**Kick-off: hovering deep-water inspection AUV**

Offshore operators inspect deep pipelines, risers and moorings with tethered vehicles that tie up a large ship. They need an untethered vehicle that follows a pipe for a day, stops beside a riser to look at it, and works from a modest vessel.

Targets:
- Depth 3,000 m (30 MPa), in sea water down to 2 °C; between dives it lies on deck in the sun.
- 20 hours per dive at 2 knots, and 4 knots for short spells.
- Hover, turn on the spot and hold position in a 0.5 knot cross-current.
- 150 kg of payload, counting the survey sensors we fit as standard. Customers change the rest between missions.
- At most 2,600 kg in air with full payload.
- It ships in a standard 20-foot container (5.89 m long inside, door 2.34 m wide and 2.28 m high), lying in a cradle.
- It is launched and recovered from one crane hook, with a dynamic factor of 2. It hangs within 5° of level even if the payload moves the centre of mass 100 mm.
- After a leak or a computer failure it surfaces by itself. With everything on board dead, it still surfaces within a week. Whatever brings it up must not be able to act on deck.

We expect to build three a year. The works cost should stay under €1.5 million each, sensors included, with no more than €60,000 of tooling that serves only this product.

We are a subsea machine shop. Two fitters assemble each vehicle, so no lift by hand should need more than both of them, and anything heavier must have a place for a hoist. There is no money for hard moulds or castings at this volume.

Please come back with a layout, the sums behind it, and an honest list of what must be proved in the tank.

The designer's answer:

## What 3,000 m does to the layout

Pressure decides more than speed does. The first question is whether one large pressure hull can hold everything. An aluminium tube with an outer-to-inner ratio of 320/236 is 46% metal by section. It weighs 0.456 × 2,700 = 1,230 kg per cubic metre displaced, against 1,025 for sea water. That ratio is the same at any diameter, so a big hull at that stress sinks even when empty.

The hull therefore floods. Only what must stay dry goes into small housings, and lift is bought as syntactic foam of 500 kg/m³, which gives 525 kg per cubic metre. The vehicle needs roughly 1.55 m³ of it. Most of the foam sits high and the batteries low, so the vehicle stays upright at rest.

The hull is 5.0 m long, 0.94 m wide and 1.63 m high to the mast. This leaves 0.89 m of container length for lashing and 0.65 m under the door for the cradle.

## Steering without way on

One large propeller with rudders is simpler, but rudders do nothing at a hover. I use eight fixed thrusters: four at the stern, 520 mm apart across and 855 mm in height, which steer by difference; two vertical, 2,800 mm apart; and two lateral, 2,470 mm apart.

At 4 knots, with 0.98 m² of frontal area and an assumed drag coefficient of 0.3, drag is 0.5 × 1025 × 0.98 × 0.3 × 2.06² = 640 N, or 160 N per stern thruster. Each should give about 390 N at its rated 16 N m, an estimate for the tank to confirm. A 0.5 knot cross-current on 5.5 m² of side, with a coefficient of 1.1, gives about 200 N. The two laterals should give at least 380 N together, as should the two verticals against the vehicle's slight buoyancy.

## Motors that ignore the depth

A dry motor needs a thick case, and the sea pushes its 17 mm shaft inward with 30 MPa × 227 mm² = 6.8 kN, seventeen times the propeller's thrust. Filling the motor with oil at sea pressure removes both problems. A spring-loaded diaphragm keeps the oil slightly above the sea.

The motors drive directly, with no gears. The thrust bearings, a pair of 6004, carry about 390 N of thrust at the rated torque and 390 × 35 / 16 = 850 N at its peak. At the 35 N m peak, the 6 mm drive pin carries 35,000 / 16 = 2.2 kN a side, or 77 MPa in shear. Tunnel thrusters repeat the design at 80 mm diameter instead of 102, rated 8 N m. Bodies and shafts are turned. Propellers are sintered PA12, since twelve stern and twelve tunnel propellers a year do not pay for a mould.

Each stern thruster sits on two plate cheeks 96 mm high. Some 20 kg at 2 g and 0.8 m gives 6 MPa, so stiffness matters more than strength, and thin webs close the cheeks into a box.

## Six housings of one size

Four battery packs, the power electronics and the computers each get the same anodised 6061 housing: 320 mm outside, 236 mm bore, 490 mm long. Titanium would be thinner, but the cost aim rules it out. Hoop stress at the 239 mm seal seat is 2 × 30 × 160² / (160² − 119.5²) = 136 MPa, against a yield of 240.

The caps are 62 mm thick through the spigot. Taken as a simply supported plate, a plain cap sees about 138 MPa at its centre. Connector holes raise that locally to about yield, so a drilled cap must be pressure-tested first. Two M10 threads in each cap jack it off its seals or take eye bolts for a hoist, as a filled battery housing weighs about 100 kg.

## A frame that bolts together

A welded frame loses strength where it matters: 6061-T6 drops from 240 to about 110 MPa beside a weld. Seven laser-cut cross frames of 19.05 mm plate are instead screwed to four solid 45 mm rails. This needs drilling jigs but no moulds, and two fitters can build it. Four of the frames stand 400 mm apart, so each 490 mm housing rests in two of them. In the frame, only the lifting and towing eyes are welded, to their feet; the propeller guards are welded too.

## Hanging level from one hook

A single eye over the centre of mass would sit about 0.74 m above it, and a 100 mm shift would tilt the vehicle 7.7°. Two eyes and a two-leg bridle put the hook 2.82 m above, and the same shift gives 2.0° fore and aft. Sideways it swings about the eyes themselves, so 100 mm would still mean 7.7°, but 150 kg at the hull's side shifts the centre of mass only 150 × 0.47 / 2,300 = 0.031 m, or 2.4°. At 2 g the bridle carries 4.6 t against its 5.2 t rating. That leaves 0.3 t for water still draining from the hull, whose weight must be worked out. The legs are 2,100 and 2,300 mm and must not be swapped, so they are tagged.

## Coming up when all else fails

A steel weight of 53 kg, 46 kg in water, hangs in a well 3.02 m from the stern. A fully flooded housing takes in at most 18.6 litres, so the weight covers two.

It hangs on an 11.8 mm cross pin that an actuator withdraws 42 mm. Weight and ejector spring load the pin with about 600 N. With friction of 0.25 on both the eye and the block, the pull is 300 N; the actuator gives 600. A safety board with its own emergency pack pulls the pin after a leak or a lost computer signal. If nothing answers, a magnesium washer under the weight corrodes through in about five days. The actuator's supply runs through a deck plug and a depth switch, so it cannot drop the weight in air unless a fitter plugs in the deck lead used for loading.

## A skin that shrinks

Hand-laid glass laminate moves less at depth, but it costs days of labour per panel. For the cost aim I form ASA sheet over plugs. It ends about 0.46% shorter at 3,000 m, so each long panel is fixed at one station and slides in slots elsewhere. Rubber pads hold it off the frame, and slots in the keel drain the hull.

## Power and cables

The four packs hold 22 kWh at 150 V. All thrusters at peak draw 192 A; at 24 V that would be 1,200 A. Moulded cables of 6 to 14 mm run through a 200 × 76 mm way in the middle frames, mainly power to starboard and signals to port, and meet in two oil-filled junction boxes. Sensors, packs, drives, connectors and foam are bought.

## Building and opening it

The frame goes together round the release, followed by the deck sockets, tunnels and nose instruments, lower foam, junction boxes, housings, upper foam, stern thrusters, side skin, keel sensors and hatches. The safety weight goes in last, from below. For service, the waist band, a side panel and two saddle caps come off, and a housing slides out sideways. At a fore battery the side-scan array comes off too.

## Check against the brief

- **Depth:** to be tested. A plain housing tube sees 136 of 240 MPa, but its screw threads and the drilled caps see more. Their local stress and fatigue must be worked out first, and the caps thickened if they fail.
- **Cold and sun:** to be tested. The keel hatch's farthest screw, 1,250 mm from its fixed station, needs 5.8 mm of slot at depth and has 6, with little over for drilling errors. In the sun the upper side panels grow 0.0013 × (1,139 + 1,329) = 3.2 mm into a 3 mm gap, and the aft hatches grow 0.0013 × 1,015 = 1.3 mm into the 1 mm seam at the tail cones. Slots, gap and seam must be enlarged.
- **Endurance:** 22 kWh / 1.1 kW = 20 h, with no reserve for cold or ageing cells. It needs larger packs or a smaller load; to be tested.
- **2 and 4 knots, hover, turning, cross-current:** thrust covers the estimated drag; to be tested.
- **Payload 150 kg:** open, on one condition. Survey sensors take 55 kg. The other 95 kg replaces up to eight trim plates, so it may weigh no more than 67 kg in water. The buyer must accept that, or foam be added.
- **Mass:** met, at most 2,300 kg of the 2,600 allowed, with full payload.
- **Container:** met, 5.0 × 0.94 × 1.63 m.
- **Hoisting:** 2.0° fore and aft by calculation. Sideways, payload alone gives 2.4°, but the full 100 mm gives 7.7° against 5°: the buyer must say whether that case counts, and if so one eye must become two, set apart across the hull, with a third bridle leg. How the bridle goes on and off afloat is still to be worked out; proof load and hang to be tested.
- **Surfacing alone:** the weight covers two flooded housings by calculation, and the washer is rated for five days; both to be tested in cold water.
- **Safe on deck:** the powered release is locked out by the deck plug and the depth switch in series. A corroded washer could still let the weight fall during recovery, so it is renewed for each dive; its strength after a dive is to be tested. The weight needs a keeper from recovery until launch, pulled out by the bridle as that comes off for the dive; how it locks must be worked out and tested. This and the other changes named here are not yet in the model that follows, and hold up its release to the shop.
- **Handling:** missed for the upper stern, aft and bow foam blocks, which are 0.11 to 0.15 m³ or 55 to 75 kg and have no lifting point. Each must be cut in two across its tie rods, at no more than about 38 kg a piece. Housings take eye bolts, and the safety weight goes up on a jack.
- **Cost and tooling:** not costed; parts, labour and plugs must be priced before release. One housing size, one thruster design, plate frames and plug-formed skins serve them.

Swapped bridle legs tilt the vehicle by some 9°, and tags do not prevent it. The aft shackle must be captive on its leg and needs a pin too thick for the towing eye's 36 mm hole but not for the lifting eye's 48 mm slot, and a shorter leg to suit.

Weak spots: it has no skids and needs its cradle; and the stern propeller blades bend toward their guard struts at full thrust, so their bend must be worked out against the drawn gap before release, and that clearance must be measured.

design.py (build123d, millimetres) builds the pieces and their assembly, and ends with product, the parts list, where each made piece names the folder of its shop programs. Part 1 of 4:

FILE: design.py
"""A hovering deep-water inspection AUV: a flooded hull over a bolted frame, eight oil-filled thrusters and a drop weight.

On the hull's axes x runs forward from the stern, y to port and z up from the keel. The assembly stands with its bow toward -y.
"""
import math
from collections import defaultdict, namedtuple
from functools import cache

from build123d import *


# ---- Hull lines
LENGTH = 5000
POD_Y, POD_R = 260, 210  # four pods run along the hull's corners
LOWER_Z, UPPER_Z = 210, 960
HEIGHT = UPPER_Z + POD_R
FLANK, BLEND = 410, 50  # half breadth between the pods, and the radius that blends it into them
STERN_X, TAPER_X, SEAM_X, BOW_X = 1035, 2820, 3020, 3620
WEB_HALF = 45  # the flanks close in to the stern web
BOW_FULLNESS = 2.9
LOBE_END = (0.66, 0.92)  # between these shares of the bow's length the pods sink into it
CHIN_X, CHIN_Z, CHIN_RAKE = 4775, 230, 160
NECK_Z, NOSE_Z, NOSE_RAKE = 350, 720, 400
BROW, BROW_RUN = 48, 1100
DRAFT = 3  # of the faces between the pods
TIP_X, TIP_R, TAIL_RISE = 150, 64, 105  # tail cones; the upper ones sweep up
CONE_VENT_X, CONE_VENT_D, CONE_VENT_ANGLE = 880, 25, 40  # the lower ones flood and drain through these

WALL, SEAM, RING_SEAM = 6, 1, 8
# At 3000 m and 2 C a panel is 0.46% shorter than on the frame at 20 C, and in the sun 0.13% longer. So it is fixed at one
# station, and its other screws lie in slots that reach this far toward that station and away from it
SLIDE, RING_GAP = (-2, 6), 3
STIFF_WALL = 7  # of the four large aft panels, and of the band that fends the bow
PAD, PAD_D, PAD_SQUEEZE = 6, 18, 0.3  # rubber pads hold the skin off the frame
KEEL_PAD = (80, 40)  # on deck the vehicle stands on these
STAND_OFF = WALL + PAD
HATCH_Z = 14  # the keel and deck hatches meet the side panels this far from keel and deck
NOSE_X = 4780
BAND_LOW, BAND_HIGH, BAND_PROUD = 375, 595, 9
BAND_TIP, BAND_TIP_R, BAND_FULL_X, BAND_YAW = (2125, 490), 35, 2850, -7
WAIST_LOW, WAIST_HIGH = 395, 587  # the joint that the band covers
AFT_SEAM_Z = 600  # the aft panels meet over the lateral tunnel's mouth
AFT_LAND_Y = 42  # their stern edges are bevelled inside to a land, which stands on the trimming table
PAD_HOLE = 28  # the band's pads pass through the panel under it
WINDOW_Z, WINDOW_W, WINDOW_H, WINDOW_R, WINDOW_LAP = 1045, 130, 104, 44, 22
PORT_Z, PORT_D = 835, 96
SCOOP_R, SCOOP_DEPTH, SCOOP_Z, SCOOP_BLEND = 260, 28, 700, 30
ARRAY_X, ARRAY_Z, ARRAY_H, ARRAY_PROUD = (3430, 4500), 72, 68, 4
ARRAY_BACK_X, ARRAY_BACK, ARRAY_YAW = (3730, 4320), 36, 5
GRILLE_BAR, GRILLE_PITCH, GRILLE_R = 8, 50, 10  # two bars leave 84% of a tunnel's mouth open
# Drain slots in the keel, 0.26 m2 in all: hoisted at 0.3 m/s, the hull holds 0.3 m of water above the sea
DRAIN_W = 60
DRAINS = {52: [(1090, 1320), (1560, 1840), (2450, 2790), (3250, 3590), (4390, 4520)], 205: [(2450, 2790), (2850, 2990), (3050, 3190), (3250, 3590)]}  # y, and ends
BOND = 0.1
WEB_X, WEB_Z, WEB_EDGE_R = 885, (440, 730), 8
INSERT_D, INSERT_L = 14, 24
FIN_X, FIN_TOP, FIN_FOOT, FIN_T = (20, 605), 1490, 1010, 38
FIN_EDGE_R, FIN_TAPER, FIN_TAIL_T, FIN_CORNER_R = 12, 260, 8, 30
FIN_GROOVE, FIN_GROOVE_DEPTH, FIN_CABLE_Z = 10, 24, 1040
FIN_ROOT_Z, FIN_BRACKET_X, FIN_BRACKET_H = (FIN_FOOT + HEIGHT - STAND_OFF) / 2, 640, 124
FIN_BOLTS_X, FIN_BOLT_Z, FIN_SCREW_Z = (690, 910), 25, 40
MAST_X, MAST_D, MAST_H, MAST_STUD = 470, 54, 140, 16

# ---- Frame
PLATE, THIN_PLATE = 19.05, 9.53
HALF = PLATE / 2
EDGE_BREAK = 0.5  # on the cut edges that hands and lines meet: eyes, fin brackets and propeller rings
STERN_FRAME, AFT_FRAME, BOW_FRAME = 1060, 1880, 4350
BAY = 400
MID_FRAMES = [TAPER_X + k * BAY for k in (-1, 0, 1, 2)]
FRAMES = [STERN_FRAME, AFT_FRAME, *MID_FRAMES, BOW_FRAME]
RAIL, RAIL_Y, RAIL_PLAY = 45, 125, 0.4
RAIL_X = (STERN_FRAME - HALF, BOW_FRAME + HALF)
RAIL_NOSE = 10
KEEL_TOP = STAND_OFF + RAIL
DECK_UNDER = HEIGHT - KEEL_TOP
DECK_SCREWS_X, KEEL_SCREWS_X = (1150, 2050, 2880, 3160, 3690), (1170, 1560, 2050, 2360, 2620, 2940, 3100, 3420, 3700, 4000)
WEB_SCREWS_Z = (150, 620, 1000)
TRUNK_Z, CROSSING_Z = 440, 635  # cable ways: between the housings, and over the lateral tunnels
TIE_ROD, TIE_Z = 12, (100, 280, 890, 1070)
WASHER_T, NUT_H, ROD_END = 3, 14.4, 21
FOAM_SKIN, FOAM_PLAY, FOAM_CENTRE = 18, 0.5, 12
FOAM_ENDS = (2310, 3735)  # the lower blocks stop short of the batteries
STERN_WAIST_X, NOSE_FOAM_X = 1340, 4570
FOAM_DENSITY = 0.5
DUCT, SHAFT_WAY = 78, 106  # half widths left free of foam for cables, and for tunnels and instruments
LIFT_BEAMS_X, TOW_X, BEAM_L = (1720, 2040), 3960, 280
BEAM_X = (*LIFT_BEAMS_X, TOW_X)
FOOT_L, FOOT_W, FOOT_SCREW = 260, 150, (90, 50)
FOOT_TOP = DECK_UNDER + PLATE
SHELF_Z, CHIN_SHELF_Z, SHELF_SCREW_Y = 690, 210, 200
SHELF_END, CHIN_SHELF_END = 4950, 4720
KNEE_END, KNEE_H, KNEE_SCREWS_X, KNEE_SCREW_Z = 4720, (82, 35), (4420, 4560, 4690), 630
# Trim plates of 9.7 kg, 8.4 in water. Those at the stern bring the centre of mass under the centre of buoyancy;
# those on the payload shelves lie near both, and come out for the payload that a mission adds to the fitted sensors
TRIM_L, TRIM_EDGE, TRIM_X, STERN_TRIM, SHELF_TRIM = 220, 25, 1195, 3, 4
PAYLOAD_SHELF_W, PAYLOAD_SHELF_Y, PAYLOAD_SHELF_Z, PAYLOAD_SHELF_SCREW = 250, 245, 460, 95
ANODE_D, ANODE_T, ANODE_SPOTS = 70, 22, {STERN_FRAME: [(0, 320), (0, 850)], BOW_FRAME: [(-225, 350), (225, 350)]}
CAP_ANODE_Y, ARM_ANODE_D, ARM_ANODE_T, ARM_ANODE_R = -55, 22, 20, 53
# Lifting and towing eyes
LIFT_X, LIFT_SHOULDER, LIFT_TOP_X, LIFT_TOP = (1625, 2310), 1245, (1775, 2110), 1347
LIFT_UNDER, LIFT_NOTCH = 1162, 30  # it bridges the aft frame
LIFT_HOLES_X, LIFT_HOLE_Z, LIFT_SLOT = (1850, 2040), 1295, (120, 48)
TOW_BASE, TOW_SHOULDER, TOW_Z, TOW_R, TOW_HOLE = 260, 1255, 1274, 44, 36
# The vehicle is hoisted by both eyes, never by one, on a two-leg bridle that brings the hook over its centre of mass
BRIDLE_LEGS = (2100, 2300)  # between their thimbles' crowns: to the lifting eye's aft slot, and to the towing eye
BRIDLE_TONNES, SHACKLE_TONNES = 5.2, 4.75  # working load limits
ROPE_D, THIMBLE, FERRULE = 18, (50, 120), (40, 90)  # inside width and length; diameter and length
MASTER_LINK = (22, 160, 90)  # EN 1677-4: bar, inside length and width
SHACKLE = (19, 71, 51)  # EN 13889: bar, inside length and width of the bow
SHACKLE_PIN, SHACKLE_JAW, SHACKLE_EYE, SHACKLE_NUT = 22, 31, 46, (32, 18)
BRIDLE_BITE = 1  # its links are drawn this far into each other
BRIDLE_AT, BRIDLE_SPLAY = (600, 650), 2  # taken off, it lies along the port side

# ---- One-atmosphere housings
HOUSING_D, HOUSING_BORE, HOUSING_SEAT, HOUSING_L, SEAT_L = 320, 236, 239, 490, 36
CAP_FLANGE, CAP_SPIGOT, CAP_SCREW_R, CAP_PORT_R = 30, 32, 140, 70
CAP_CORD, CAP_GROOVE_D, CAP_GROOVE_W, CAP_GROOVES, BACK_UP_T = 5.3, 230.4, 8, (9, 22), 1.5  # the static gland for an AS568 300-series ring with one back-up ring
FIT, PRESS = 0.06, 0.01  # off every spigot, and onto every bearing seat
UNF, CONNECTOR_THREAD = 15.875, 16  # connector ports 5/8-18 UNF
LINER = 3
SEAT_R = HOUSING_D / 2 + LINER
BATTERY, ELECTRONICS = (240, 235), (205, 650)  # y and z of the housings' axes
CAP_SPLIT_Z, CAP_TOP_Z, CAP_EAR, CAP_GAP, CAP_BOLT_R = 445, 858, 40, 1, 191
RACK_T, RACK_W, RACK_L, RACK_DROP, RACK_LIP, RACK_BEND = 4.76, 140, 418, 85, 66, 7
RACK_FOOT_T, RACK_FOOT_PLAY, RACK_FOOT_SOLE, RACK_FOOT_SCREW, RACK_FEET = 12, 0.3, 109, 25, (3.5, 7.5)
RACK_PITCH, RACK_HOLE_Y, STANDOFF = 50, 45, 10
BOARD_L, BOARD_W, BOARD_T, BOARD_R, BOARD_HOLE, INLET = 120, 110, 2, 3, 4.3, (45, 10)
SAFETY_PLUGS = {"motor": (8.64, -20), "deck plug": (20, 44), "coil": (4.5, 44), "watchdog": (-50, 2), "leak": (-50, -14), "stroke": (-50, -30),
                "pack": (50, -24), "pack link": (40.9, -5), "interlock": (17, -7)}
OUTLETS = [(-46, 1 + 19 * (1.5 - k)) for k in range(4)]
BOARD_PLUG_H, POWER_PLUG_H, LEAK_PROBE_AT, LEAK_PROBE_L = 12.5, 16.5, 0.4, 26

# ---- Junction boxes
BOX_X, BOX_Z = MID_FRAMES[0] + BAY / 2, 590
BOX_L, BOX_H, BOX_D, BOX_WALL, BOX_FLOOR, BOX_CORNER = 280, 190, 76, 16, 15, 16
BOX_EAR, LID_T, GASKET_T, GASKET_SQUEEZE = 26, 12, 2, 0.3
PENETRATOR, PENETRATOR_AT = (272, 22, 60), 38
BOX_ROWS, UNIT_FOOT, UNIT_SCREW_X = (-28, 40), (216, 40, 8), 100
BOX_UNITS = {  # a unit on each row: length, width, height
    "power box": {"Fuse block": (180, 44, 40), "Thruster contactor": (150, 56, 50)},
    "signal box": {"Terminal strip": (180, 44, 50), "Sensor multiplexer": (170, 56, 40)},
}
BOX_HOLE, BOX_WASHER = 8, (6.4, 18, 1.6)  # the box shrinks on its screws in cold, deep water

# ---- Safety weight
WEIGHT_D, WEIGHT_Z, WELL_D, WELL_BORE = 180, (8, 280), 202, 184
RELEASE_DECK_Z, RELEASE_DECK_W, RELEASE_ARM = 340, 220, (70, 260)
HANGER_D, SHANK_D, WEIGHT_BORE, HANGER_TOP = 24, 20, 21, 406
TONGUE_T, TONGUE_SLOT, TONGUE_PLAY = 14, (30, 15, 6.5), 0.4
LINK, LINK_POCKET_D, LINK_Z = (13, 36, 8), 40, 38  # the weight rests on a magnesium washer, renewed for each dive
BLOCK_L, BLOCK_W, BLOCK_H, PIN_D, PIN_RISE, PIN_STROKE = 80, 56, 48, 12, 26, 42
PIN_Y, PIN_THREAD_L = (-26, 44), 14
PIN_PLAY, EYE_D = 0.2, 12.5  # the acetal block closes 0.06 on the pin in cold, deep water
ACTUATOR_Y, ACTUATOR_D, ROD_D = (90, 240), 44, 18
SPRING_SEAT = (25, 44, 4)
EJECTOR = dict(wire=3, outer=30.6, active_coils=6, free_length=81, fitted_length=RELEASE_DECK_Z - SPRING_SEAT[2] - WEIGHT_Z[1])

# ---- Thrusters: one oil-filled direct drive in two sizes
# The oil, here and in the junction boxes, is not drawn
# Circlips: groove, thickness, width, lug. Wave washer: bore, sheet, working height
Thruster = namedtuple("Thruster", "body stator gap stack tube nose taper bearing tail seal rotor_bore bore_clip shaft_clip wave seat seat_l pin screw washer flange flange_t prop pitch hub hub_l rated peak rpm")
STERN = Thruster(body=102, stator=92, gap=66, stack=115, tube=216, nose=50, taper=8, bearing=(20, 42, 12), tail=(17, 35, 10), seal=(17, 30), rotor_bore=22,
                 bore_clip=(44.5, 1.75, 4.1, 5.9), shaft_clip=(19, 1.2, 2.6, 4), wave=(29, 0.4, 1.7), seat=16, seat_l=50, pin=(6, 40), screw=(8, 20), washer=(8.4, 24, 2), flange=170, flange_t=14, prop=390, pitch=240, hub=76, hub_l=95, rated=16, peak=35, rpm=780)
TUNNEL = Thruster(body=80, stator=70, gap=47, stack=110, tube=200, nose=36, taper=24, bearing=(15, 32, 9), tail=(12, 28, 8), seal=(14, 24), rotor_bore=16,
                  bore_clip=(33.7, 1.2, 3.2, 5.4), shaft_clip=(14.3, 1, 2.2, 3.6), wave=(23, 0.3, 1.4), seat=13, seat_l=36, pin=(6, 40), screw=(6, 16), washer=BOX_WASHER, flange=151.8, flange_t=20, prop=146, pitch=180, hub=46, hub_l=52, rated=8, peak=12, rpm=2650)
SPIGOT, SPIGOT_SCREW, CORD, GROOVE_W, GROOVE_Z, SQUEEZED = 24, 9, 3, 4, 19, 2.35
STEP, STEP_L, STEP_LEAD = 0.8, 13, 3  # the tube is wider at its screw holes, so that the O-ring passes them untouched
BEARINGS_Z, SEAL_W, SEAL_LIP, AIR_GAP, WINDING, STATOR_ROOM = -19, 7, 4, 0.7, 13, 17
REAR_L, CHAMBER_WALL, FLAT, FLAT_L, PORT_L, CONNECTOR_L = 62, 13, 3, 36, 20, 50
SOCKET_L, SLEEVE_Z, SLEEVE_D, THRUSTER_PLUG_TIP = 36, (22, 60), 24, 76  # a tunnel thruster's socket stays inside the tunnel's bore
END_FLANGE, END_L, END_CAVITY, DIAPHRAGM_L, PLUNGER_T, STEM_D = 8, 48, 38, 16, 4, 10
SPRING_POCKET_D, SPRING_FLOOR, PLUNGER_STROKE = 27, 40, 22
WARM_STROKE = 6  # a thruster is filled this far short of the diaphragm's full depth, so that warm oil has room
FILLED_L = DIAPHRAGM_L - WARM_STROKE
STEM_CLIP, STEM_TIP = (9.6, 1, 1.8, 3.3), 3  # DIN 471; it stops the plunger with the spring still pressing
COMPENSATOR = dict(wire=1.8, outer=26, active_coils=6, free_length=65, fitted_length=SPRING_FLOOR - FILLED_L - PLUNGER_T)
THIRDS = (90, 210, 330)
ARM_W, ARM_ROOT_R = 14, 7
# Share of the blade's span, and chord and thickness as shares of the diameter
STERN_BLADE = [(0, 0.13, 0.055), (0.25, 0.19, 0.042), (0.5, 0.23, 0.03), (0.75, 0.21, 0.019), (1, 0.09, 0.009)]
TUNNEL_BLADE = [(0, 0.19, 0.06), (0.25, 0.25, 0.05), (0.5, 0.3, 0.04), (0.75, 0.33, 0.03), (1, 0.3, 0.02)]
THRUSTER_X = STERN.nose + 3 + STERN.hub_l
RING_X, RING_L, RING_D, RING_T = 25, 100, 420, 6.35
COLLAR_D, COLLAR_Z, COLLAR_SCREW_Z = 124, (1, 44), 12
CHEEK_Y, CHEEK_H, CHEEK_SCREW = 65, 96, 35
CHEEK_X = (THRUSTER_X + STERN.tube + STERN.flange_t, STERN_FRAME - HALF)
CHEEK_WEB_T, CHEEK_WEB_X, CHEEK_WEB_PITCH, CHEEK_WEB_EDGE = 4.76, 740, 240, 20
POD_RING_T, POD_RING_BORE, POD_RING_SCREW_R, CONE_SCREW_X, CONE_SCREW_ANGLE = 45, 344, 185, 1016, 55
TUNNEL_D, TUNNEL_WALL = 160, 4
BRACKET = 2 * RAIL_Y - RAIL - 0.2
BRACKET_SCREW, BRACKET_Y = 75, 150
VERTICAL_X = (1430, 4230)
LATERAL_X, LATERAL_Z = (AFT_FRAME + HALF + BRACKET / 2, BOW_FRAME + HALF + BRACKET / 2), 505
VERTICAL_MOTOR_Z, LATERAL_MOTOR_Y = 590, 140
PODS = [(side * POD_Y, z, z + rise) for z, rise in ((UPPER_Z, TAIL_RISE), (LOWER_Z, 0)) for side in (-1, 1)]  # y, z of the pod, z of its shaft

# ---- Instruments: x, y, z of the seat, diameter, height, length below the seat
Instrument = namedtuple("Instrument", "x y z d height below")
PAYLOAD_PLATE_X, NAVIGATION_PLATE_X, DECK_PANEL_X = (1900, 2325), (3725, 4120), (2190, 2405)
PLATE_TOP = KEEL_TOP + THIN_PLATE
KEEL_SENSOR = KEEL_TOP - WALL - 1  # their faces lie behind the skin, where a cradle cannot touch them
SOCKETS_X, SOCKET_Y = (2235, 2325), 56
INSTRUMENTS = {
    "Sub bottom profiler": Instrument(2005, 0, KEEL_TOP, 160, 310, KEEL_SENSOR),
    "Multibeam sounder": Instrument(2215, 0, KEEL_TOP, 170, 270, KEEL_SENSOR),
    "Doppler log": Instrument(3835, 0, KEEL_TOP, 160, 190, KEEL_SENSOR),
    "Altimeter": Instrument(3965, 0, KEEL_TOP, 50, 150, KEEL_SENSOR),
    "Pipe profiler": Instrument(4055, 0, KEEL_TOP, 80, 210, KEEL_SENSOR),
    "Obstacle sonar": Instrument(4630, 0, CHIN_SHELF_Z + HALF, 120, 130, 0),
    "Pinger": Instrument(4470, 190, CHIN_SHELF_Z + HALF, 40, 110, 0),
    "Depth sensor": Instrument(4470, -190, CHIN_SHELF_Z + HALF, 40, 110, 0),
    "CTD probe": Instrument(4640, 165, SHELF_Z + HALF, 60, 240, 0),
    "Acoustic transducer": Instrument(4578, 0, SHELF_Z + HALF, 36, 610, 0),
    "Deck plug": Instrument(SOCKETS_X[0], SOCKET_Y, DECK_UNDER, 30, 58, 12),
    "Main switch": Instrument(SOCKETS_X[1], SOCKET_Y, DECK_UNDER, 30, 58, 12),
    "Data socket": Instrument(SOCKETS_X[0], -SOCKET_Y, DECK_UNDER, 30, 58, 12),
    "Charge socket": Instrument(SOCKETS_X[1], -SOCKET_Y, DECK_UNDER, 30, 58, 12),
    "Depth switch": Instrument(2380, 0, DECK_UNDER, 30, 44, 12),
}
EAR_T, EAR_REACH, EAR_W, PLUG_D, PLUG_L, FINGER_ROOM, SENSOR_PLAY = 10, 14, 24, 18, 24, 18, 5
OPTICS_X, OPTICS_W, OPTICS_TOP, CAMERA_X = 4720, 120, 1085, 4985
CAMERA_D, CAMERA_NOSE_D, LAMP_D, LAMP_L, LAMP_Z = 104, 92, 100, 140, 1030

# ---- Holes. kind: clear or sunk (for a screw of that size), tap, plain or ream. slide: a slot's way along x
PITCH = {4: 0.7, 5: 0.8, 6: 1, 8: 1.25, 10: 1.5, 12: 1.75, UNF: 1.411, 16: 2}
CLEARANCE = {4: 4.5, 5: 5.5, 6: 6.6, 8: 9, 10: 11, 12: 13.5}
SUNK_HEAD = 2.24  # ISO 10642
Bore = namedtuple("Bore", "kind size at along depth slide", defaults=[0])
X, Y, Z = Vector(1, 0, 0), Vector(0, 1, 0), Vector(0, 0, 1)
SIDES = (-1, 1)
FLOOR = (Align.CENTER, Align.CENTER, Align.MIN)


def bore(kind, size, at, along, depth):
    return Bore(kind, size, Vector(at), Vector(along).normalized(), depth)


def tapped(holes, depth, gap=0.0, shift=(0, 0, 0)):
    """The threads that the screws in those holes go into."""
    return [bore("tap", h.size, h.at + h.along * (h.depth + gap) + Vector(shift), h.along, depth) for h in holes]


def moved(holes, shift):
    return [h._replace(at=h.at + Vector(shift)) for h in holes]


def mirrored(holes):
    return [h._replace(at=Vector(h.at.X, -h.at.Y, h.at.Z), along=Vector(h.along.X, -h.along.Y, h.along.Z)) for h in holes]


def both(holes):
    return holes + mirrored(holes)


def polar(r, angle, z=0.0):
    return Vector(r * math.cos(math.radians(angle)), r * math.sin(math.radians(angle)), z)


def drill_size(h):
    return round(h.size - PITCH[h.size], 1) if h.kind == "tap" else CLEARANCE[h.size] if h.kind in ("clear", "sunk") else h.size


def drill_depth(h):
    return h.depth + (2.5 * PITCH[h.size] if h.kind == "tap" else 2 if h.kind in ("clear", "sunk") else 0)


def slot_plane(h):
    return Plane(h.at, x_dir=(X - h.along * h.along.X) * h.slide, z_dir=h.along)


@cache
def sunk_slot(size, depth):
    r, mouth = CLEARANCE[size] / 2, SUNK_HEAD * size / 2
    with BuildPart() as slot:
        for half, z in ((mouth + 1, -1), (r, mouth - r), (r, depth + 3)):
            with BuildSketch(Plane((sum(SLIDE) / 2, 0, z))):
                SlotCenterToCenter(SLIDE[1] - SLIDE[0], 2 * half)
        loft(ruled=True)
    return slot.solid()


def drill(holes, free_form=False):
    """Cuts the holes in the part that is being built. A free-form skin is cut by splines."""
    cutters = [slot_plane(h) * sunk_slot(h.size, h.depth) for h in holes if h.slide]
    for h in (h for h in holes if not h.slide):
        r, deep, mouth = drill_size(h) / 2, drill_depth(h), SUNK_HEAD * h.size / 2
        side = {"tap": [(h.size / 2, -2), (h.size / 2, h.depth), (r, h.depth)], "sunk": [(mouth + 1, -1), (r, mouth - r)]}.get(h.kind, [(r, -2)])
        section = Face(Wire.make_polygon([(p, 0, q) for p, q in [(0, side[0][1]), *side, (r, deep), (0, deep + 0.6 * r)]]))
        cutters.append(Plane(h.at, z_dir=h.along) * Solid.revolve(section, 360, Axis.Z))
    add([c.transform_geometry(Matrix()) for c in cutters] if free_form else cutters, mode=Mode.SUBTRACT)


def turned(*outline, mode=Mode.ADD):
    """Revolves an outline of (radius, z) in the part that is being built."""
    revolve(Face(Wire.make_polygon([(r, 0, z) for r, z in outline])), Axis.Z, mode=mode)


def room(x=(-9000, 9000), y=(-900, 900), z=(-900, 1900)):
    return Solid.make_box(x[1] - x[0], y[1] - y[0], z[1] - z[0], Plane((x[0], y[0], z[0])))


def span(u, v, radius=0, mode=Mode.ADD):
    """A rectangle between those limits in the sketch that is being drawn."""
    with Locations(((u[0] + u[1]) / 2, (v[0] + v[1]) / 2)):
        size = abs(u[1] - u[0]), abs(v[1] - v[0])
        RectangleRounded(*size, radius, mode=mode) if radius else Rectangle(*size, mode=mode)


def to_port(part):
    return mirror(part, Plane.XZ)


# ======== Hull lines
def half_breadth(z):
    """The midship section: pod, blend, flank, blend, pod."""
    up = min(z, HEIGHT - z) - LOWER_Z
    foot = math.sqrt((POD_R + BLEND) ** 2 - (FLANK + BLEND - POD_Y) ** 2)
    if up < foot * POD_R / (POD_R + BLEND):
        return POD_Y + math.sqrt(max(POD_R**2 - up**2, 0))
    return FLANK + BLEND - math.sqrt(BLEND**2 - max(foot - up, 0) ** 2)


def stem(z):
    """The bow's profile: chin, neck and nose."""
    if z < CHIN_Z:
        return CHIN_X - CHIN_RAKE * (1 - math.sqrt(1 - (1 - z / CHIN_Z) ** 2))
    if z < NOSE_Z:
        return LENGTH - (LENGTH - CHIN_X) * (1 - (max(z - NECK_Z, 0) / (NOSE_Z - NECK_Z)) ** 2) ** 5
    return LENGTH - NOSE_RAKE * (1 - math.sqrt(1 - ((z - NOSE_Z) / (HEIGHT - NOSE_Z)) ** 2.4))


def ease(t):
    t = min(max(t, 0), 1)
    return t * t * (3 - 2 * t)


LINES_X = SEAM_X - 60  # the bow's waterlines begin here
LOWER_LEVELS = [LOWER_Z - POD_R * math.cos(math.radians(a)) for a in range(0, 127, 3)] + list(range(340, 585, 8))
LEVELS = LOWER_LEVELS + [HEIGHT - z for z in LOWER_LEVELS[::-1]] + [HEIGHT + s for s in range(10, 231, 5)]


def waterline(u, level):
    """A point of a waterline, from starboard (u = -1) round the stem (0) to port (1). Levels above HEIGHT run in across the deck."""
    z = min(level, HEIGHT)
    inward = (level - z) / POD_Y
    x = stem(z) - (stem(z) - LINES_X) * u * u
    share = max(x - BOW_X, 0) / (stem(z) - BOW_X)
    plain = POD_Y + (half_breadth(z) - POD_Y) * (FLANK - POD_Y) / POD_R if abs(z - HEIGHT / 2) > (UPPER_Z - LOWER_Z) / 2 else FLANK
    breadth = half_breadth(z) + (plain - half_breadth(z)) * ease((share - LOBE_END[0]) / (LOBE_END[1] - LOBE_END[0]))
    y = math.copysign(breadth, u) * math.sqrt(1 - share**BOW_FULLNESS)
    x -= (x - LINES_X) * (0.23 * inward + 0.64 * inward**2)
    return Vector(x, y * (1 - inward), z + BROW * ease((x - BOW_X) / BROW_RUN) * ease((z - NOSE_Z) / (HEIGHT - NOSE_Z)))


def outward(u, level):
    along = waterline(u + 1e-4, level) - waterline(u - 1e-4, level)
    return along.cross(waterline(u, level + 0.01) - waterline(u, level if level in (0, HEIGHT) else level - 0.01)).normalized() if level else -Z


def on_bow(x, level, inside=STAND_OFF):
    """The point of the starboard skin that has x that far inside it, and the way out there."""
    normal = -Y
    for _ in range(4):
        u = -math.sqrt((stem(level) - x - inside * normal.X) / (stem(level) - LINES_X))
        normal = outward(u, level)
    return waterline(u, level), normal


TAPER_R = ((TAPER_X - STERN_X) ** 2 + (FLANK - WEB_HALF) ** 2) / (2 * (FLANK - WEB_HALF))


def on_flank(x, z, inside=STAND_OFF):
    """The same on the flank, which closes in toward the stern on one arc."""
    lean = min(x - TAPER_X, 0) / (TAPER_R - inside)
    normal = Vector(lean, -math.sqrt(1 - lean**2), 0)
    return Vector(max(x, TAPER_X), TAPER_R - FLANK, z) + normal * TAPER_R, normal


def on_pod(x, z, angle):
    normal = Vector(0, -math.cos(math.radians(angle)), math.sin(math.radians(angle)))
    return Vector(x, -POD_Y, z) + normal * POD_R, normal


@cache
def bow(out, low, high):
    """The hull ahead of the ring seam between two levels, grown by out: one surface through its waterlines."""
    rows = [[waterline(k / 30, v) + outward(k / 30, v) * out for k in range(-30, 31)] for v in LEVELS if low <= v <= high]
    for k in (0, -1):
        rows[k] = [Vector(p.X, p.Y, rows[k][0].Z) for p in rows[k]]
    side = Face.make_surface_from_array_of_points(rows, tol=0.08, min_deg=3, max_deg=3)
    lowest, left, right, highest = side.edges().sort_by(Axis.Z) if high <= HEIGHT else [side.edges()[k] for k in (0, 1, 3, 2)]
    ties = [Edge.make_line(e @ 0, e @ 1) for e in (lowest, highest)]
    return Solid(Shell([side, Face(Wire([lowest, ties[0]])), Face(Wire([highest, ties[1]])), Face(Wire([left, right, *ties]))]))


def chin(out):
    return bow(out, 0, WAIST_LOW + 30)


def head(out):
    return bow(out, WAIST_HIGH - 30, 2 * HEIGHT)


def neck(out):
    return bow(out, BAND_LOW - 30, BAND_HIGH + 30)


@cache
def afterbody(out):
    """The hull behind the ring seam, grown by out: two pairs of pods, and the tapering body between them."""
    start, end, r, lean = STERN_X - 20, SEAM_X + 40, POD_R + out, math.radians(DRAFT)
    with BuildPart() as body:
        with BuildSketch(Plane.YZ.offset(start)):
            for z, way in ((LOWER_Z, 1), (UPPER_Z, -1)):
                y, edge = POD_Y + r * math.sin(lean), z + way * r * math.cos(lean)
                with Locations((0, z)):
                    SlotCenterToCenter(2 * POD_Y, 2 * r)
                Polygon(*[(-y, edge), (0, z), (y, edge), (0, edge + way * y * math.tan(lean))][::way], align=None)
        extrude(amount=end - start)
        with BuildSketch(Plane.XY.offset(LOWER_Z)):
            span((start, TAPER_X), (-2 * FLANK, 2 * FLANK))
            for side in SIDES:
                with Locations((TAPER_X, side * (TAPER_R - FLANK))):
                    Circle(TAPER_R + out, mode=Mode.INTERSECT)
            span((TAPER_X, end), (-FLANK - out, FLANK + out))
        extrude(amount=UPPER_Z - LOWER_Z)
        sides = body.faces().filter_by(lambda f: abs(f.center().Z - HEIGHT / 2) < 50 and abs(f.center().Y) > WEB_HALF)
        fillet(sides.edges().filter_by(lambda e: abs(e.center().Z - HEIGHT / 2) > 100), BLEND - out)
    return body.part


@cache
def tail_cone(out, rise):
    """A pod's tail about the pod's own axis, grown by out."""
    def edge(x, way):
        t = min(max((STERN_X - x) / (STERN_X - TIP_X), 0), 2)
        return rise * t**1.5 + way * (POD_R - (POD_R - TIP_R) * t**2.4)

    with BuildPart() as cone:
        for k in range(13):
            x = TIP_X - 20 + k * (STERN_X - TIP_X + 30) / 12
            low, high = (edge(x, way) + way * out * math.hypot(1, edge(x + 0.5, way) - edge(x - 0.5, way)) for way in SIDES)
            with BuildSketch(Plane((x, 0, (low + high) / 2), x_dir=Y, z_dir=X)):
                Circle((high - low) / 2)
        loft()
    return cone.part


def bow_section(x, inside):
    """The hull's section at x, that far inside the skin, in y and z."""
    points = [p - n * inside for p, n in (on_bow(x, v, inside) for v in [*LEVELS[: 2 * len(LOWER_LEVELS) - 2 : 3], HEIGHT])]
    sides = [Edge.make_spline([(side * p.Y, p.Z) for p in points]) for side in SIDES]
    return Face(Wire([*sides, *(Edge.make_line(sides[0] @ t, sides[1] @ t) for t in (0, 1))]))


# ======== Fairings. Flush M6 screws hold them through rubber pads
def skin_screw(spot, proud=0):
    return bore("sunk", 6, spot[0] + spot[1] * proud, -spot[1], WALL)


def fixed_at(x, holes):
    """The screws that are not at that station lie in slots."""
    return [h._replace(slide=math.copysign(1, h.at.X - x)) if abs(h.at.X - x) > PLATE else h for h in holes]


SHOULDER, BILGE, SHELF_SCREWS_X, CHIN_SCREW_X = 30, -42, (4660, 4830, 4920), 4600
FLANK_SCREW_Z, ARRAY_LEVEL = 680, LOWER_Z + POD_R * math.sin(math.radians(BILGE))
BAND_SCREWS = [(MID_FRAMES[0], 475), (TAPER_X, 475), (TAPER_X, 550)]
SKIN_SCREWS = {
    "Upper aft fairing": [skin_screw(on_pod(x, UPPER_Z, a)) for x in FRAMES[:2] for a in (SHOULDER, -SHOULDER)]
    + [skin_screw(on_pod(TAPER_X, UPPER_Z, SHOULDER)), skin_screw(on_flank(TAPER_X, FLANK_SCREW_Z))],
    "Lower aft fairing": [skin_screw(on_pod(x, LOWER_Z, a)) for x in (*FRAMES[:2], TAPER_X) for a in (SHOULDER, BILGE)],
    "Upper bow fairing": [skin_screw(s) for s in (on_pod(MID_FRAMES[2], UPPER_Z, SHOULDER), on_flank(MID_FRAMES[2], FLANK_SCREW_Z), on_bow(BOW_FRAME, UPPER_Z + POD_R / 2),
                                                  on_bow(BOW_FRAME, SHELF_Z + 50), on_bow(SHELF_SCREWS_X[0], SHELF_Z))],
    "Lower bow fairing": [skin_screw(s) for s in (on_pod(MID_FRAMES[2], LOWER_Z, SHOULDER), on_pod(MID_FRAMES[2], LOWER_Z, BILGE), on_pod(BOW_X, LOWER_Z, SHOULDER),
                                                  on_bow(BOW_FRAME, LOWER_Z + 60), on_bow(CHIN_SCREW_X, CHIN_SHELF_Z))],
    "Aft band": [skin_screw(on_flank(x, z), BAND_PROUD) for x, z in BAND_SCREWS],
    "Bow band": [skin_screw(s, BAND_PROUD) for s in (on_flank(MID_FRAMES[2], LATERAL_Z), on_flank(BOW_X, LATERAL_Z), on_bow(BOW_FRAME, LATERAL_Z))],
    "Side scan array": [skin_screw(s, ARRAY_PROUD)._replace(depth=WALL + ARRAY_PROUD) for s in (on_pod(BOW_X, LOWER_Z, BILGE), on_bow(BOW_FRAME, ARRAY_LEVEL))],
}
FIXED_X = {"Upper aft fairing": AFT_FRAME, "Lower aft fairing": AFT_FRAME, "Upper bow fairing": BOW_FRAME, "Lower bow fairing": BOW_X,
           "Aft band": TAPER_X, "Bow band": BOW_FRAME, "Side scan array": BOW_X}
SKIN_SCREWS = {name: fixed_at(FIXED_X[name], holes) for name, holes in SKIN_SCREWS.items()}
NOSE_SCREWS = both([skin_screw(on_bow(x, SHELF_Z)) for x in SHELF_SCREWS_X[1:]])
CONE_SCREWS = [bore("sunk", 6, p + X * CONE_SCREW_X, -n, WALL) for n in (on_pod(0, 0, s * CONE_SCREW_ANGLE)[1] for s in SIDES) for p in [n * POD_R]]


def hatch_screws(deck, forward):
    z, way = (HEIGHT, -Z) if deck else (0, Z)
    holes = [bore("sunk", 6, (x, -RAIL_Y, z), way, WALL) for x in (DECK_SCREWS_X if deck else KEEL_SCREWS_X) if (x > SEAM_X) == forward]
    if forward:
        edge, normal = on_bow(BOW_FRAME, z)
        holes.append(bore("sunk", 6, (edge.X, -RAIL_Y / 2, edge.Z), (-normal.X, 0, -normal.Z), WALL))
    return both(fixed_at(BOW_FRAME if forward else DECK_SCREWS_X[1], holes))


def skin_threads(holes, x=None, z=None):
    """The threads behind those skin screws that meet the plate at x, or the one at z."""
    threads = [bore("tap", 6, h.at + h.along * reach, h.along, 16) for h, reach in holes]
    return [t for t in threads if (x is None or abs(t.at.X - x) < 1) and (z is None or abs(t.at.Z - z) < 1)]


PROUD = {"Aft band": BAND_PROUD, "Bow band": BAND_PROUD, "Side scan array": ARRAY_PROUD}
FIXINGS = [(h, STAND_OFF + PROUD.get(name, 0)) for name, holes in SKIN_SCREWS.items() for h in both(holes)]
FIXINGS += [(h, STAND_OFF) for h in NOSE_SCREWS + [h for deck in (False, True) for forward in (False, True) for h in hatch_screws(deck, forward)]]


def grille(x, y):
    """The openings over a tunnel's mouth."""
    with BuildSketch() as mouth:
        with Locations((x, y)):
            Circle(TUNNEL_D / 2 - TUNNEL_WALL)
            with GridLocations(0, GRILLE_PITCH, 1, 2):
                Rectangle(TUNNEL_D, GRILLE_BAR, mode=Mode.SUBTRACT)
        fillet(mouth.vertices().filter_by(lambda v: abs(v.Y - y) > 1), GRILLE_R)
    return mouth.sketch


def waist_openings():
    return grille(LATERAL_X[0], LATERAL_Z)


PAD_HOLES = [bore("plain", PAD_HOLE, p, -n, STIFF_WALL + 2) for p, n in (on_flank(x, z) for x, z in BAND_SCREWS)]


def toed_in(x, angle):
    """The centre plane, turned about the upright of the starboard flank at x."""
    return Plane(Pos(x, -FLANK, 0) * Rot(0, 0, angle) * Pos(-x, FLANK, 0) * Plane.XZ.location)


ARRAY_PLANE, BAND_PLANE = toed_in(sum(ARRAY_X) / 2, ARRAY_YAW), toed_in(BAND_TIP[0], BAND_YAW)


def array_outline(play=0):
    with BuildSketch() as outline:
        with Locations((sum(ARRAY_X) / 2, ARRAY_Z)):
            SlotOverall(ARRAY_X[1] - ARRAY_X[0] + 5 * play, ARRAY_H + 2 * play)
    return outline.sketch


def aft_band_outline():
    """A strake that tapers to a round tip ahead of the aft lateral tunnel."""
    (x, z), r, end = BAND_TIP, BAND_TIP_R, SEAM_X + 40
    with BuildSketch() as outline:
        with BuildLine():
            Polyline((BAND_FULL_X, BAND_LOW), (end, BAND_LOW), (end, BAND_HIGH), (SEAM_X, BAND_HIGH))
            TangentArc((SEAM_X, BAND_HIGH), (x, z + r), tangent=(-1, 0))
            ThreePointArc((x, z + r), (x - r, z), (x, z - r))
            TangentArc((BAND_FULL_X, BAND_LOW), (x, z - r), tangent=(-1, 0))
        make_face()
    return outline.sketch


def bow_band_openings():
    return grille(LATERAL_X[1], LATERAL_Z)


def nose_openings():
    with BuildSketch() as openings:
        with Locations((0, WINDOW_Z)):
            RectangleRounded(WINDOW_W, WINDOW_H, WINDOW_R)
        with Locations((0, PORT_Z)):
            Circle(PORT_D / 2)
    return openings.sketch


def hatch_openings(deck, forward):
    with BuildSketch() as openings:
        add(grille(VERTICAL_X[forward], 0))
        eye = (TOW_X - TOW_BASE / 2, TOW_X + TOW_BASE / 2) if forward else LIFT_X
        if deck:
            with Locations((sum(eye) / 2, 0)):
                SlotCenterToCenter(eye[1] - eye[0], PLATE + 4)
        else:
            with Locations((SEAM_X, 0)):
                Circle(WELL_BORE / 2)
            for y, (start, end) in [(y, ends) for y, row in DRAINS.items() for ends in row if (ends[0] > SEAM_X) == forward]:
                with Locations([((start + end) / 2, side * y) for side in SIDES]):
                    SlotOverall(end - start, DRAIN_W)
        for unit in INSTRUMENTS.values():
            if (unit.x > SEAM_X) == forward and (unit.z + unit.height > HEIGHT if deck else unit.z == KEEL_TOP):
                with Locations((unit.x, unit.y)):
                    Circle(unit.d / 2 + (FINGER_ROOM if unit.z == DECK_UNDER else SENSOR_PLAY))
    return openings.sketch


def panel(body, limits, holes, openings=None, plane=Plane.XZ, outer=0, wall=WALL):
    """The skin of a body within those limits, with its openings and screw holes."""
    with BuildPart() as skin:
        add(body(outer))
        add(limits, mode=Mode.INTERSECT)
        add(body(outer - wall), mode=Mode.SUBTRACT)
        if openings:
            extrude(plane * openings, amount=LENGTH + 100, mode=Mode.SUBTRACT)
        if holes:
            drill(holes, free_form=body is not afterbody)
    return skin.part


STARBOARD = (-900, -SEAM / 2)
AFT_SIDE = (STARBOARD[0], -AFT_LAND_Y)
AFT, FORWARD = (STERN_X, SEAM_X - RING_GAP / 2), (SEAM_X + RING_GAP / 2, LENGTH + 100)
UNDER_KEEL = Plane.XY.offset(-10)


@cache
def make_upper_aft_fairing():
    return panel(afterbody, room(AFT, AFT_SIDE, (AFT_SEAM_Z + SEAM / 2, HEIGHT - HATCH_Z)), SKIN_SCREWS["Upper aft fairing"], wall=STIFF_WALL)


@cache
def make_lower_aft_fairing():
    return panel(afterbody, room((STERN_X, SEAM_X - RING_SEAM), AFT_SIDE, (HATCH_Z, AFT_SEAM_Z - SEAM / 2)), SKIN_SCREWS["Lower aft fairing"] + PAD_HOLES, waist_openings(), wall=STIFF_WALL)


@cache
def make_upper_bow_fairing():
    return panel(head, room((FORWARD[0], NOSE_X - SEAM), STARBOARD, (WAIST_HIGH, HEIGHT - HATCH_Z)), SKIN_SCREWS["Upper bow fairing"])


@cache
def make_lower_bow_fairing():
    return panel(chin, room((SEAM_X + RING_SEAM, FORWARD[1]), STARBOARD, (HATCH_Z, WAIST_LOW)), SKIN_SCREWS["Lower bow fairing"], array_outline(2), ARRAY_PLANE)


@cache
def make_aft_band():
    with BuildPart() as band:
        add(panel(afterbody, room(AFT, STARBOARD, (BAND_LOW - 5, BAND_HIGH + 5)), SKIN_SCREWS["Aft band"], outer=BAND_PROUD))
        extrude(BAND_PLANE * aft_band_outline(), amount=2 * FLANK, dir=BAND_PLANE.z_dir, mode=Mode.INTERSECT)
    return band.part


@cache
def make_bow_band():
    return panel(neck, room(FORWARD, STARBOARD, (BAND_LOW, BAND_HIGH)), SKIN_SCREWS["Bow band"], bow_band_openings(), outer=BAND_PROUD, wall=STIFF_WALL)


def make_port_upper_aft_fairing():
    return to_port(make_upper_aft_fairing())


def make_port_lower_aft_fairing():
    return to_port(make_lower_aft_fairing())


def make_port_upper_bow_fairing():
    return to_port(make_upper_bow_fairing())


def make_port_lower_bow_fairing():
    return to_port(make_lower_bow_fairing())


def make_port_aft_band():
    return to_port(make_aft_band())


def make_port_bow_band():
    return to_port(make_bow_band())


def make_aft_deck_hatch():
    return panel(afterbody, room(AFT, z=(HEIGHT - HATCH_Z + SEAM / 2, 1900)), hatch_screws(True, False), hatch_openings(True, False), UNDER_KEEL)


def make_bow_deck_hatch():
    return panel(head, room((FORWARD[0], NOSE_X - SEAM), z=(HEIGHT - HATCH_Z + SEAM / 2, 1900)), hatch_screws(True, True), hatch_openings(True, True), UNDER_KEEL)


def make_aft_keel_hatch():
    return panel(afterbody, room(AFT, z=(-10, HATCH_Z - SEAM / 2)), hatch_screws(False, False), hatch_openings(False, False), UNDER_KEEL)


def make_bow_keel_hatch():
    return panel(chin, room(FORWARD, z=(-10, HATCH_Z - SEAM / 2)), hatch_screws(False, True), hatch_openings(False, True), UNDER_KEEL)


def scooped_head(out):
    """The head with the shallow scoop under the camera's port."""
    with BuildPart() as body:
        add(head(out))
        with Locations((LENGTH - SCOOP_DEPTH + SCOOP_R, 0, SCOOP_Z)):
            Sphere(SCOOP_R - out, mode=Mode.SUBTRACT)
        fillet(body.faces().filter_by(GeomType.SPHERE).edges().filter_by(GeomType.BSPLINE), SCOOP_BLEND + out)
    return body.part


def make_nose():
    return panel(scooped_head, room((NOSE_X, FORWARD[1]), z=(WAIST_HIGH, 1900)), NOSE_SCREWS, nose_openings(), Plane.YZ)


def forehead(out):
    return bow(out, WINDOW_Z - WINDOW_H - 10, HEIGHT - 20)


def make_lamp_window():
    """Bonded behind the nose's upper opening."""
    y, z = WINDOW_W / 2 + WINDOW_LAP, WINDOW_H / 2 + WINDOW_LAP
    return panel(forehead, room((BOW_FRAME, FORWARD[1]), (-y, y), (WINDOW_Z - z, WINDOW_Z + z)), [], outer=-WALL - BOND)


CONE_VENTS = [bore("plain", CONE_VENT_D, n * POD_R + X * CONE_VENT_X, -n, 2 * WALL) for n in (on_pod(0, 0, s * CONE_VENT_ANGLE)[1] for s in SIDES)]


def cone_half(rise, holes):
    return panel(lambda out: tail_cone(out, rise), room((TIP_X, STERN_X - SEAM), (-900, -BOND + 0.02)), holes)


def make_lower_cone_half():
    return cone_half(0, CONE_SCREWS + CONE_VENTS)


@cache
def make_upper_cone_half():
    return cone_half(TAIL_RISE, CONE_SCREWS)


def make_port_upper_cone_half():
    return to_port(make_upper_cone_half())


def bilge(out):
    return bow(out, 0, LOWER_Z)


@cache
def make_side_scan_array():
    """A conformal potted array: its face fills the slot in the bilge, and the ceramics lie behind it between two frames."""
    with BuildPart() as array:
        add(bilge(ARRAY_PROUD))
        extrude(ARRAY_PLANE * array_outline(), amount=900, mode=Mode.INTERSECT)
        add(chin(-WALL).cut(room(ARRAY_BACK_X)).fuse(bilge(-ARRAY_BACK)), mode=Mode.SUBTRACT)
        drill(SKIN_SCREWS["Side scan array"], free_form=True)
    return array.part


def make_port_side_scan_array():
    return to_port(make_side_scan_array())


WEB_SCREWS = [bore("clear", 8, (STERN_FRAME + HALF, 0, z), -X, PLATE) for z in (WEB_Z[0] + 45, WEB_Z[1] - 45)]
FIN_BOLTS = [bore("clear", 8, (x, side * (FIN_T / 2 + PLATE), FIN_ROOT_Z - side * FIN_BOLT_Z), -Y * side, PLATE) for x in FIN_BOLTS_X for side in SIDES]
INSERT_SEATS = [h._replace(kind="plain", size=INSERT_D + 2 * BOND) for h in tapped(WEB_SCREWS, INSERT_L + 1)]
FIN_HOLES = [h._replace(at=h.at + h.along * PLATE, depth=FIN_T) for h in FIN_BOLTS] + [bore("tap", MAST_STUD, (MAST_X, 0, FIN_TOP), -Z, 45)]

def make_stern_web():
    """The trailing edge of the web between the upper and lower pods, flooded through its ends."""
    face, tongue = STERN_X - SEAM, WEB_HALF - STAND_OFF
    with BuildPart() as web:
        with BuildSketch(Plane.XY.offset(WEB_Z[0])) as section:
            Polygon((WEB_X - 10, 0), (WEB_X + 10, -WEB_EDGE_R), (face, -WEB_HALF), (face, WEB_HALF), (WEB_X + 10, WEB_EDGE_R), align=None)
            fillet(section.vertices().sort_by(Axis.X)[0], WEB_EDGE_R / 1.5)
            span((face, STERN_FRAME - HALF), (-tongue, tongue))
            Polygon((WEB_X + 30, -6), (face - 22, -tongue), (face - 22, tongue), (WEB_X + 30, 6), align=None, mode=Mode.SUBTRACT)
        extrude(amount=WEB_Z[1] - WEB_Z[0])
        drill(INSERT_SEATS)
    return web.part


def fin_outline():
    """The blade, and the root that reaches forward between the upper pods to the stern frame."""
    root, top = STERN_FRAME - HALF, HEIGHT - STAND_OFF
    with BuildSketch() as outline:
        Polygon((FIN_X[0], FIN_FOOT), (root, FIN_FOOT), (root, top), (FIN_X[1], top), (FIN_X[1], FIN_TOP), (FIN_X[0], FIN_TOP), align=None)
        fillet(outline.vertices().filter_by_position(Axis.X, 0, FIN_X[1] + 1), FIN_CORNER_R)
    return outline.sketch


def fin_half_thickness(x):
    return (FIN_TAIL_T + (FIN_T - FIN_TAIL_T) * (x - FIN_X[0]) / FIN_TAPER) / 2


def fin_groove():
    return [(MAST_X, FIN_TOP - 48), (MAST_X, FIN_CABLE_Z + FIN_CORNER_R), (MAST_X + FIN_CORNER_R, FIN_CABLE_Z), (STERN_FRAME + HALF, FIN_CABLE_Z)]


def make_fin():
    with BuildPart() as fin:
        extrude(Plane.XZ * fin_outline(), amount=FIN_T / 2, both=True)
        fillet(fin.faces().filter_by(Axis.Y).edges().filter_by_position(Axis.X, 0, STERN_X), FIN_EDGE_R)
        with BuildSketch(Plane.XY.offset(FIN_FOOT - 10)):
            for side in SIDES:
                wedge = [(FIN_X[0] + run, side * fin_half_thickness(FIN_X[0] + run)) for run in (-10, FIN_TAPER + 10)]
                Polygon(*[*wedge, (FIN_X[0] - 10, side * FIN_T)][::side], align=None)
        extrude(amount=FIN_TOP - FIN_FOOT + 20, mode=Mode.SUBTRACT)
        start, bend, level, end = fin_groove()
        with BuildSketch(Plane.XZ.offset(-FIN_T / 2)):  # the mast's cable is potted in the port side; the resin is left out
            SlotArc(Wire([Edge.make_line(start, bend), Edge.make_tangent_arc(bend, (0, -1), level), Edge.make_line(level, end)]), FIN_GROOVE)
        extrude(amount=FIN_GROOVE_DEPTH, mode=Mode.SUBTRACT)
        drill(FIN_HOLES)
    return fin.part


def make_mast():
    with BuildPart() as mast:
        turned((0, -40), (MAST_STUD / 2, -40), (MAST_STUD / 2, 0), (MAST_D / 2 - 8, 0), (MAST_D / 2, 8), (MAST_D / 2, MAST_H), (0, MAST_H))
        fillet(mast.edges().sort_by(Axis.Z)[-1], MAST_D / 3)
    return mast.part


# ======== Frame: seven cross frames on four rails
def plate(outline, holes, plane=Plane.XY, thickness=PLATE, broken=False):
    """A cut plate about that plane, with its drilled holes. If broken, the cut edges of both faces are chamfered."""
    with BuildPart() as part:
        extrude(plane * outline, amount=thickness / 2, dir=plane.z_dir, both=True)
        if broken:
            chamfer(part.faces().filter_by(plane).edges(), EDGE_BREAK)
        if holes:
            drill(holes)
    return part.part


def frame_screws(spots, way):
    """Flush M8 screws through a cross frame, into the edge of the plate that lies that way of it."""
    return [bore("sunk", 8, (-way * HALF, y, z), X * way, PLATE) for y, z in spots]


def rail_screws(x, deck):
    return both([bore("sunk", 10, (x, -RAIL_Y, HEIGHT - STAND_OFF if deck else STAND_OFF), -Z if deck else Z, RAIL)])


def cap_bolts(seat):
    y, z = seat
    return [bore("clear", 8, (0, -y - CAP_EAR, z + side * CAP_BOLT_R), Y, CAP_EAR - CAP_GAP) for side in SIDES]


def cap_limits(seat):
    return (-900, -seat[0]), (-10, CAP_SPLIT_Z) if seat == BATTERY else (CAP_SPLIT_Z, CAP_TOP_Z)


def in_cap(hole, seat):
    y, z = cap_limits(seat)
    return abs(hole.at.Y) > -y[1] and z[0] < hole.at.Z < z[1]


def seats(x):
    return [BATTERY] * (x in MID_FRAMES) + [ELECTRONICS] * (x > SEAM_X and x in MID_FRAMES)


def frame_threads(x):
    return moved(skin_threads(FIXINGS, x=x), -X * x)


def web_screws(way):
    return frame_screws([(0, z) for z in WEB_SCREWS_Z], way)


def deck_screws(way):
    return frame_screws([(side * RELEASE_DECK_W / 4, RELEASE_DECK_Z + HALF) for side in SIDES], way)


def shelf_screws(z):
    return frame_screws([(side * SHELF_SCREW_Y, z) for side in SIDES], 1)


def payload_shelf_screws(way, y=PAYLOAD_SHELF_Y):
    return frame_screws([(y + side * PAYLOAD_SHELF_SCREW, PAYLOAD_SHELF_Z) for side in SIDES], way)


CHEEK_SCREWS = frame_screws([(y + a * CHEEK_Y, z + b * CHEEK_SCREW) for y, _, z in PODS for a in SIDES for b in SIDES], -1)
FIN_SCREWS = frame_screws([(a * (FIN_T / 2 + HALF), FIN_ROOT_Z + b * FIN_SCREW_Z) for a in SIDES for b in SIDES], -1)
LATERAL_SCREWS = frame_screws([(a * BRACKET_Y, LATERAL_Z + b * BRACKET_SCREW) for a in SIDES for b in SIDES], 1)
POD_RING_SCREWS = [bore("clear", 8, (STERN_FRAME - HALF - POD_RING_T, side * POD_RING_SCREW_R, 0), X, POD_RING_T) for side in SIDES]
POD_CABLE_Y = 118


def anode_screws(x):
    return [bore("clear", 8, (HALF + ANODE_T, y, z), -X, ANODE_T) for y, z in ANODE_SPOTS.get(x, [])]


def frame_holes(x):
    holes = tapped(rail_screws(0, False) + rail_screws(0, True), 28) + tapped(anode_screws(x), 10)
    holes += [h for h in frame_threads(x) if not any(in_cap(h, seat) for seat in seats(x))]
    holes += [h for seat in seats(x) for h in both(tapped(cap_bolts(seat), 23, CAP_GAP))]
    if x in MID_FRAMES:
        holes += web_screws(-1 if MID_FRAMES.index(x) % 2 else 1)
    if x in MID_FRAMES[:2]:
        holes += both(payload_shelf_screws(1 if x < BOX_X else -1))
    if x in MID_FRAMES[1:3]:
        holes += deck_screws(1 if x < SEAM_X else -1)
    if x == STERN_FRAME:
        holes += CHEEK_SCREWS + FIN_SCREWS + moved(WEB_SCREWS, -X * x)
        holes += [h for y, z, _ in PODS for h in tapped(POD_RING_SCREWS, PLATE + 3, shift=(-x, y, z))]
    if x in (AFT_FRAME, BOW_FRAME):
        holes += LATERAL_SCREWS
    if x == BOW_FRAME:
        holes += shelf_screws(SHELF_Z) + shelf_screws(KNEE_SCREW_Z) + shelf_screws(CHIN_SHELF_Z)
    return holes


def frame_section(x, inside=STAND_OFF):
    """The hull's section at x behind the bow, in the sketch that is being drawn."""
    spot, normal = on_flank(x, 0, inside)
    waist = -(spot - normal * inside).Y
    with Locations((0, LOWER_Z), (0, UPPER_Z)):
        SlotCenterToCenter(2 * POD_Y, 2 * (POD_R - inside))
    span((-waist, waist), (LOWER_Z, UPPER_Z))


def frame_outline(x):
    with BuildSketch() as outline:
        add(bow_section(x + 3, STAND_OFF)) if x == BOW_FRAME else frame_section(x)
        for side in SIDES:
            notch = side * RAIL_Y - (RAIL + RAIL_PLAY) / 2, side * RAIL_Y + (RAIL + RAIL_PLAY) / 2
            span(notch, (-10, KEEL_TOP), mode=Mode.SUBTRACT)
            span(notch, (DECK_UNDER, 2 * HEIGHT), mode=Mode.SUBTRACT)
            for seat in seats(x):
                span((side * seat[0], side * 900), cap_limits(seat)[1], mode=Mode.SUBTRACT)
                with Locations((side * seat[0], seat[1])):
                    Circle(SEAT_R, mode=Mode.SUBTRACT)
            with Locations([(side * POD_Y, z) for z in TIE_Z if z > HEIGHT / 2 or x not in MID_FRAMES]):
                Circle(CLEARANCE[TIE_ROD] / 2, mode=Mode.SUBTRACT)
            if x == STERN_FRAME:
                with Locations([(side * POD_CABLE_Y, z) for z in (LOWER_Z, UPPER_Z)]):
                    Circle(18, mode=Mode.SUBTRACT)
                continue
            span((side * 30, side * 225), (880, 1065), 40, mode=Mode.SUBTRACT)
            if x != BOW_FRAME:
                with Locations([(side * 340, z) for z in (UPPER_Z + 15, LOWER_Z - 15) if z > HEIGHT / 2 or x == AFT_FRAME]):
                    Circle(62, mode=Mode.SUBTRACT)
            if x in MID_FRAMES[:2]:
                span((side * 40, side * 320), (530, 800), 50, mode=Mode.SUBTRACT)
        if x == STERN_FRAME:
            with Locations((0, FIN_CABLE_Z)):
                Circle(12, mode=Mode.SUBTRACT)
        elif x in MID_FRAMES:
            span((-100, 100), (TRUNK_Z - 38, TRUNK_Z + 38), 16, mode=Mode.SUBTRACT)
        else:
            span((-115, 115), (CROSSING_Z - 42, CROSSING_Z + 42), 16, mode=Mode.SUBTRACT)
            span((-165, 165), (105, 385), 50, mode=Mode.SUBTRACT)
            span((-200, 200), (730, 825), 30, mode=Mode.SUBTRACT)
    return outline.sketch


def cross_frame(x):
    return plate(frame_outline(x), frame_holes(x), Plane.YZ)


def make_stern_frame():
    return cross_frame(STERN_FRAME)


def make_aft_frame():
    return cross_frame(AFT_FRAME)


def make_battery_frame():
    return cross_frame(MID_FRAMES[0])


def make_aft_well_frame():
    return cross_frame(MID_FRAMES[1])


def make_fore_well_frame():
    return cross_frame(MID_FRAMES[2])


def make_electronics_frame():
    return cross_frame(MID_FRAMES[3])


def make_bow_frame():
    return cross_frame(BOW_FRAME)


def saddle_cap_holes(seat):
    threads = {(round(h.at.Y), round(h.at.Z)): h for x in MID_FRAMES if seat in seats(x) for h in frame_threads(x) if h.at.Y < 0 and in_cap(h, seat)}
    return cap_bolts(seat) + list(threads.values())


def saddle_cap_outline(seat):
    """The outer half of a housing's seat; two bolts draw it onto the rubber liner."""
    (_, y), (low, high) = cap_limits(seat)
    with BuildSketch() as outline:
        frame_section(MID_FRAMES[0 if seat == BATTERY else 2])
        span((-900, y - CAP_GAP), (low + CAP_GAP / 2, high - CAP_GAP / 2), mode=Mode.INTERSECT)
        with Locations((y, seat[1])):
            Circle(SEAT_R, mode=Mode.SUBTRACT)
        for side in SIDES:
            span((-900, y - CAP_EAR), (seat[1] + side * (CAP_BOLT_R - 12), seat[1] + side * 900), mode=Mode.SUBTRACT)
    return outline.sketch


def make_battery_saddle_cap():
    return plate(saddle_cap_outline(BATTERY), saddle_cap_holes(BATTERY), Plane.YZ)


def make_electronics_saddle_cap():
    return plate(saddle_cap_outline(ELECTRONICS), saddle_cap_holes(ELECTRONICS), Plane.YZ)


def bracket_screws(x, deck):
    """Across both rails into a vertical tunnel's bracket."""
    z = HEIGHT - STAND_OFF - RAIL / 2 if deck else STAND_OFF + RAIL / 2
    return both([bore("sunk", 8, (x + side * BRACKET_SCREW, -RAIL_Y - RAIL / 2, z), Y, RAIL) for side in SIDES])


def beam_screws(x):
    return both([bore("clear", 10, (x + side * (BEAM_L / 2 - 30), -RAIL_Y, DECK_UNDER - PLATE), Z, PLATE) for side in SIDES])


def plate_screws(ends):
    """The deck panel hangs under its rails; the sensor plates lie on theirs."""
    z, way = (DECK_UNDER - THIN_PLATE, Z) if ends == DECK_PANEL_X else (PLATE_TOP, -Z)
    return both([bore("clear", 6, (x, -RAIL_Y, z), way, THIN_PLATE) for x in (ends[0] + 20, ends[1] - 20)])


def trim_screws(count):
    """Through a stack of that many plates, about the middle of its underside."""
    return both([bore("clear", 10, (side * (TRIM_L / 2 - TRIM_EDGE), -RAIL_Y, count * PLATE), -Z, count * PLATE) for side in SIDES])
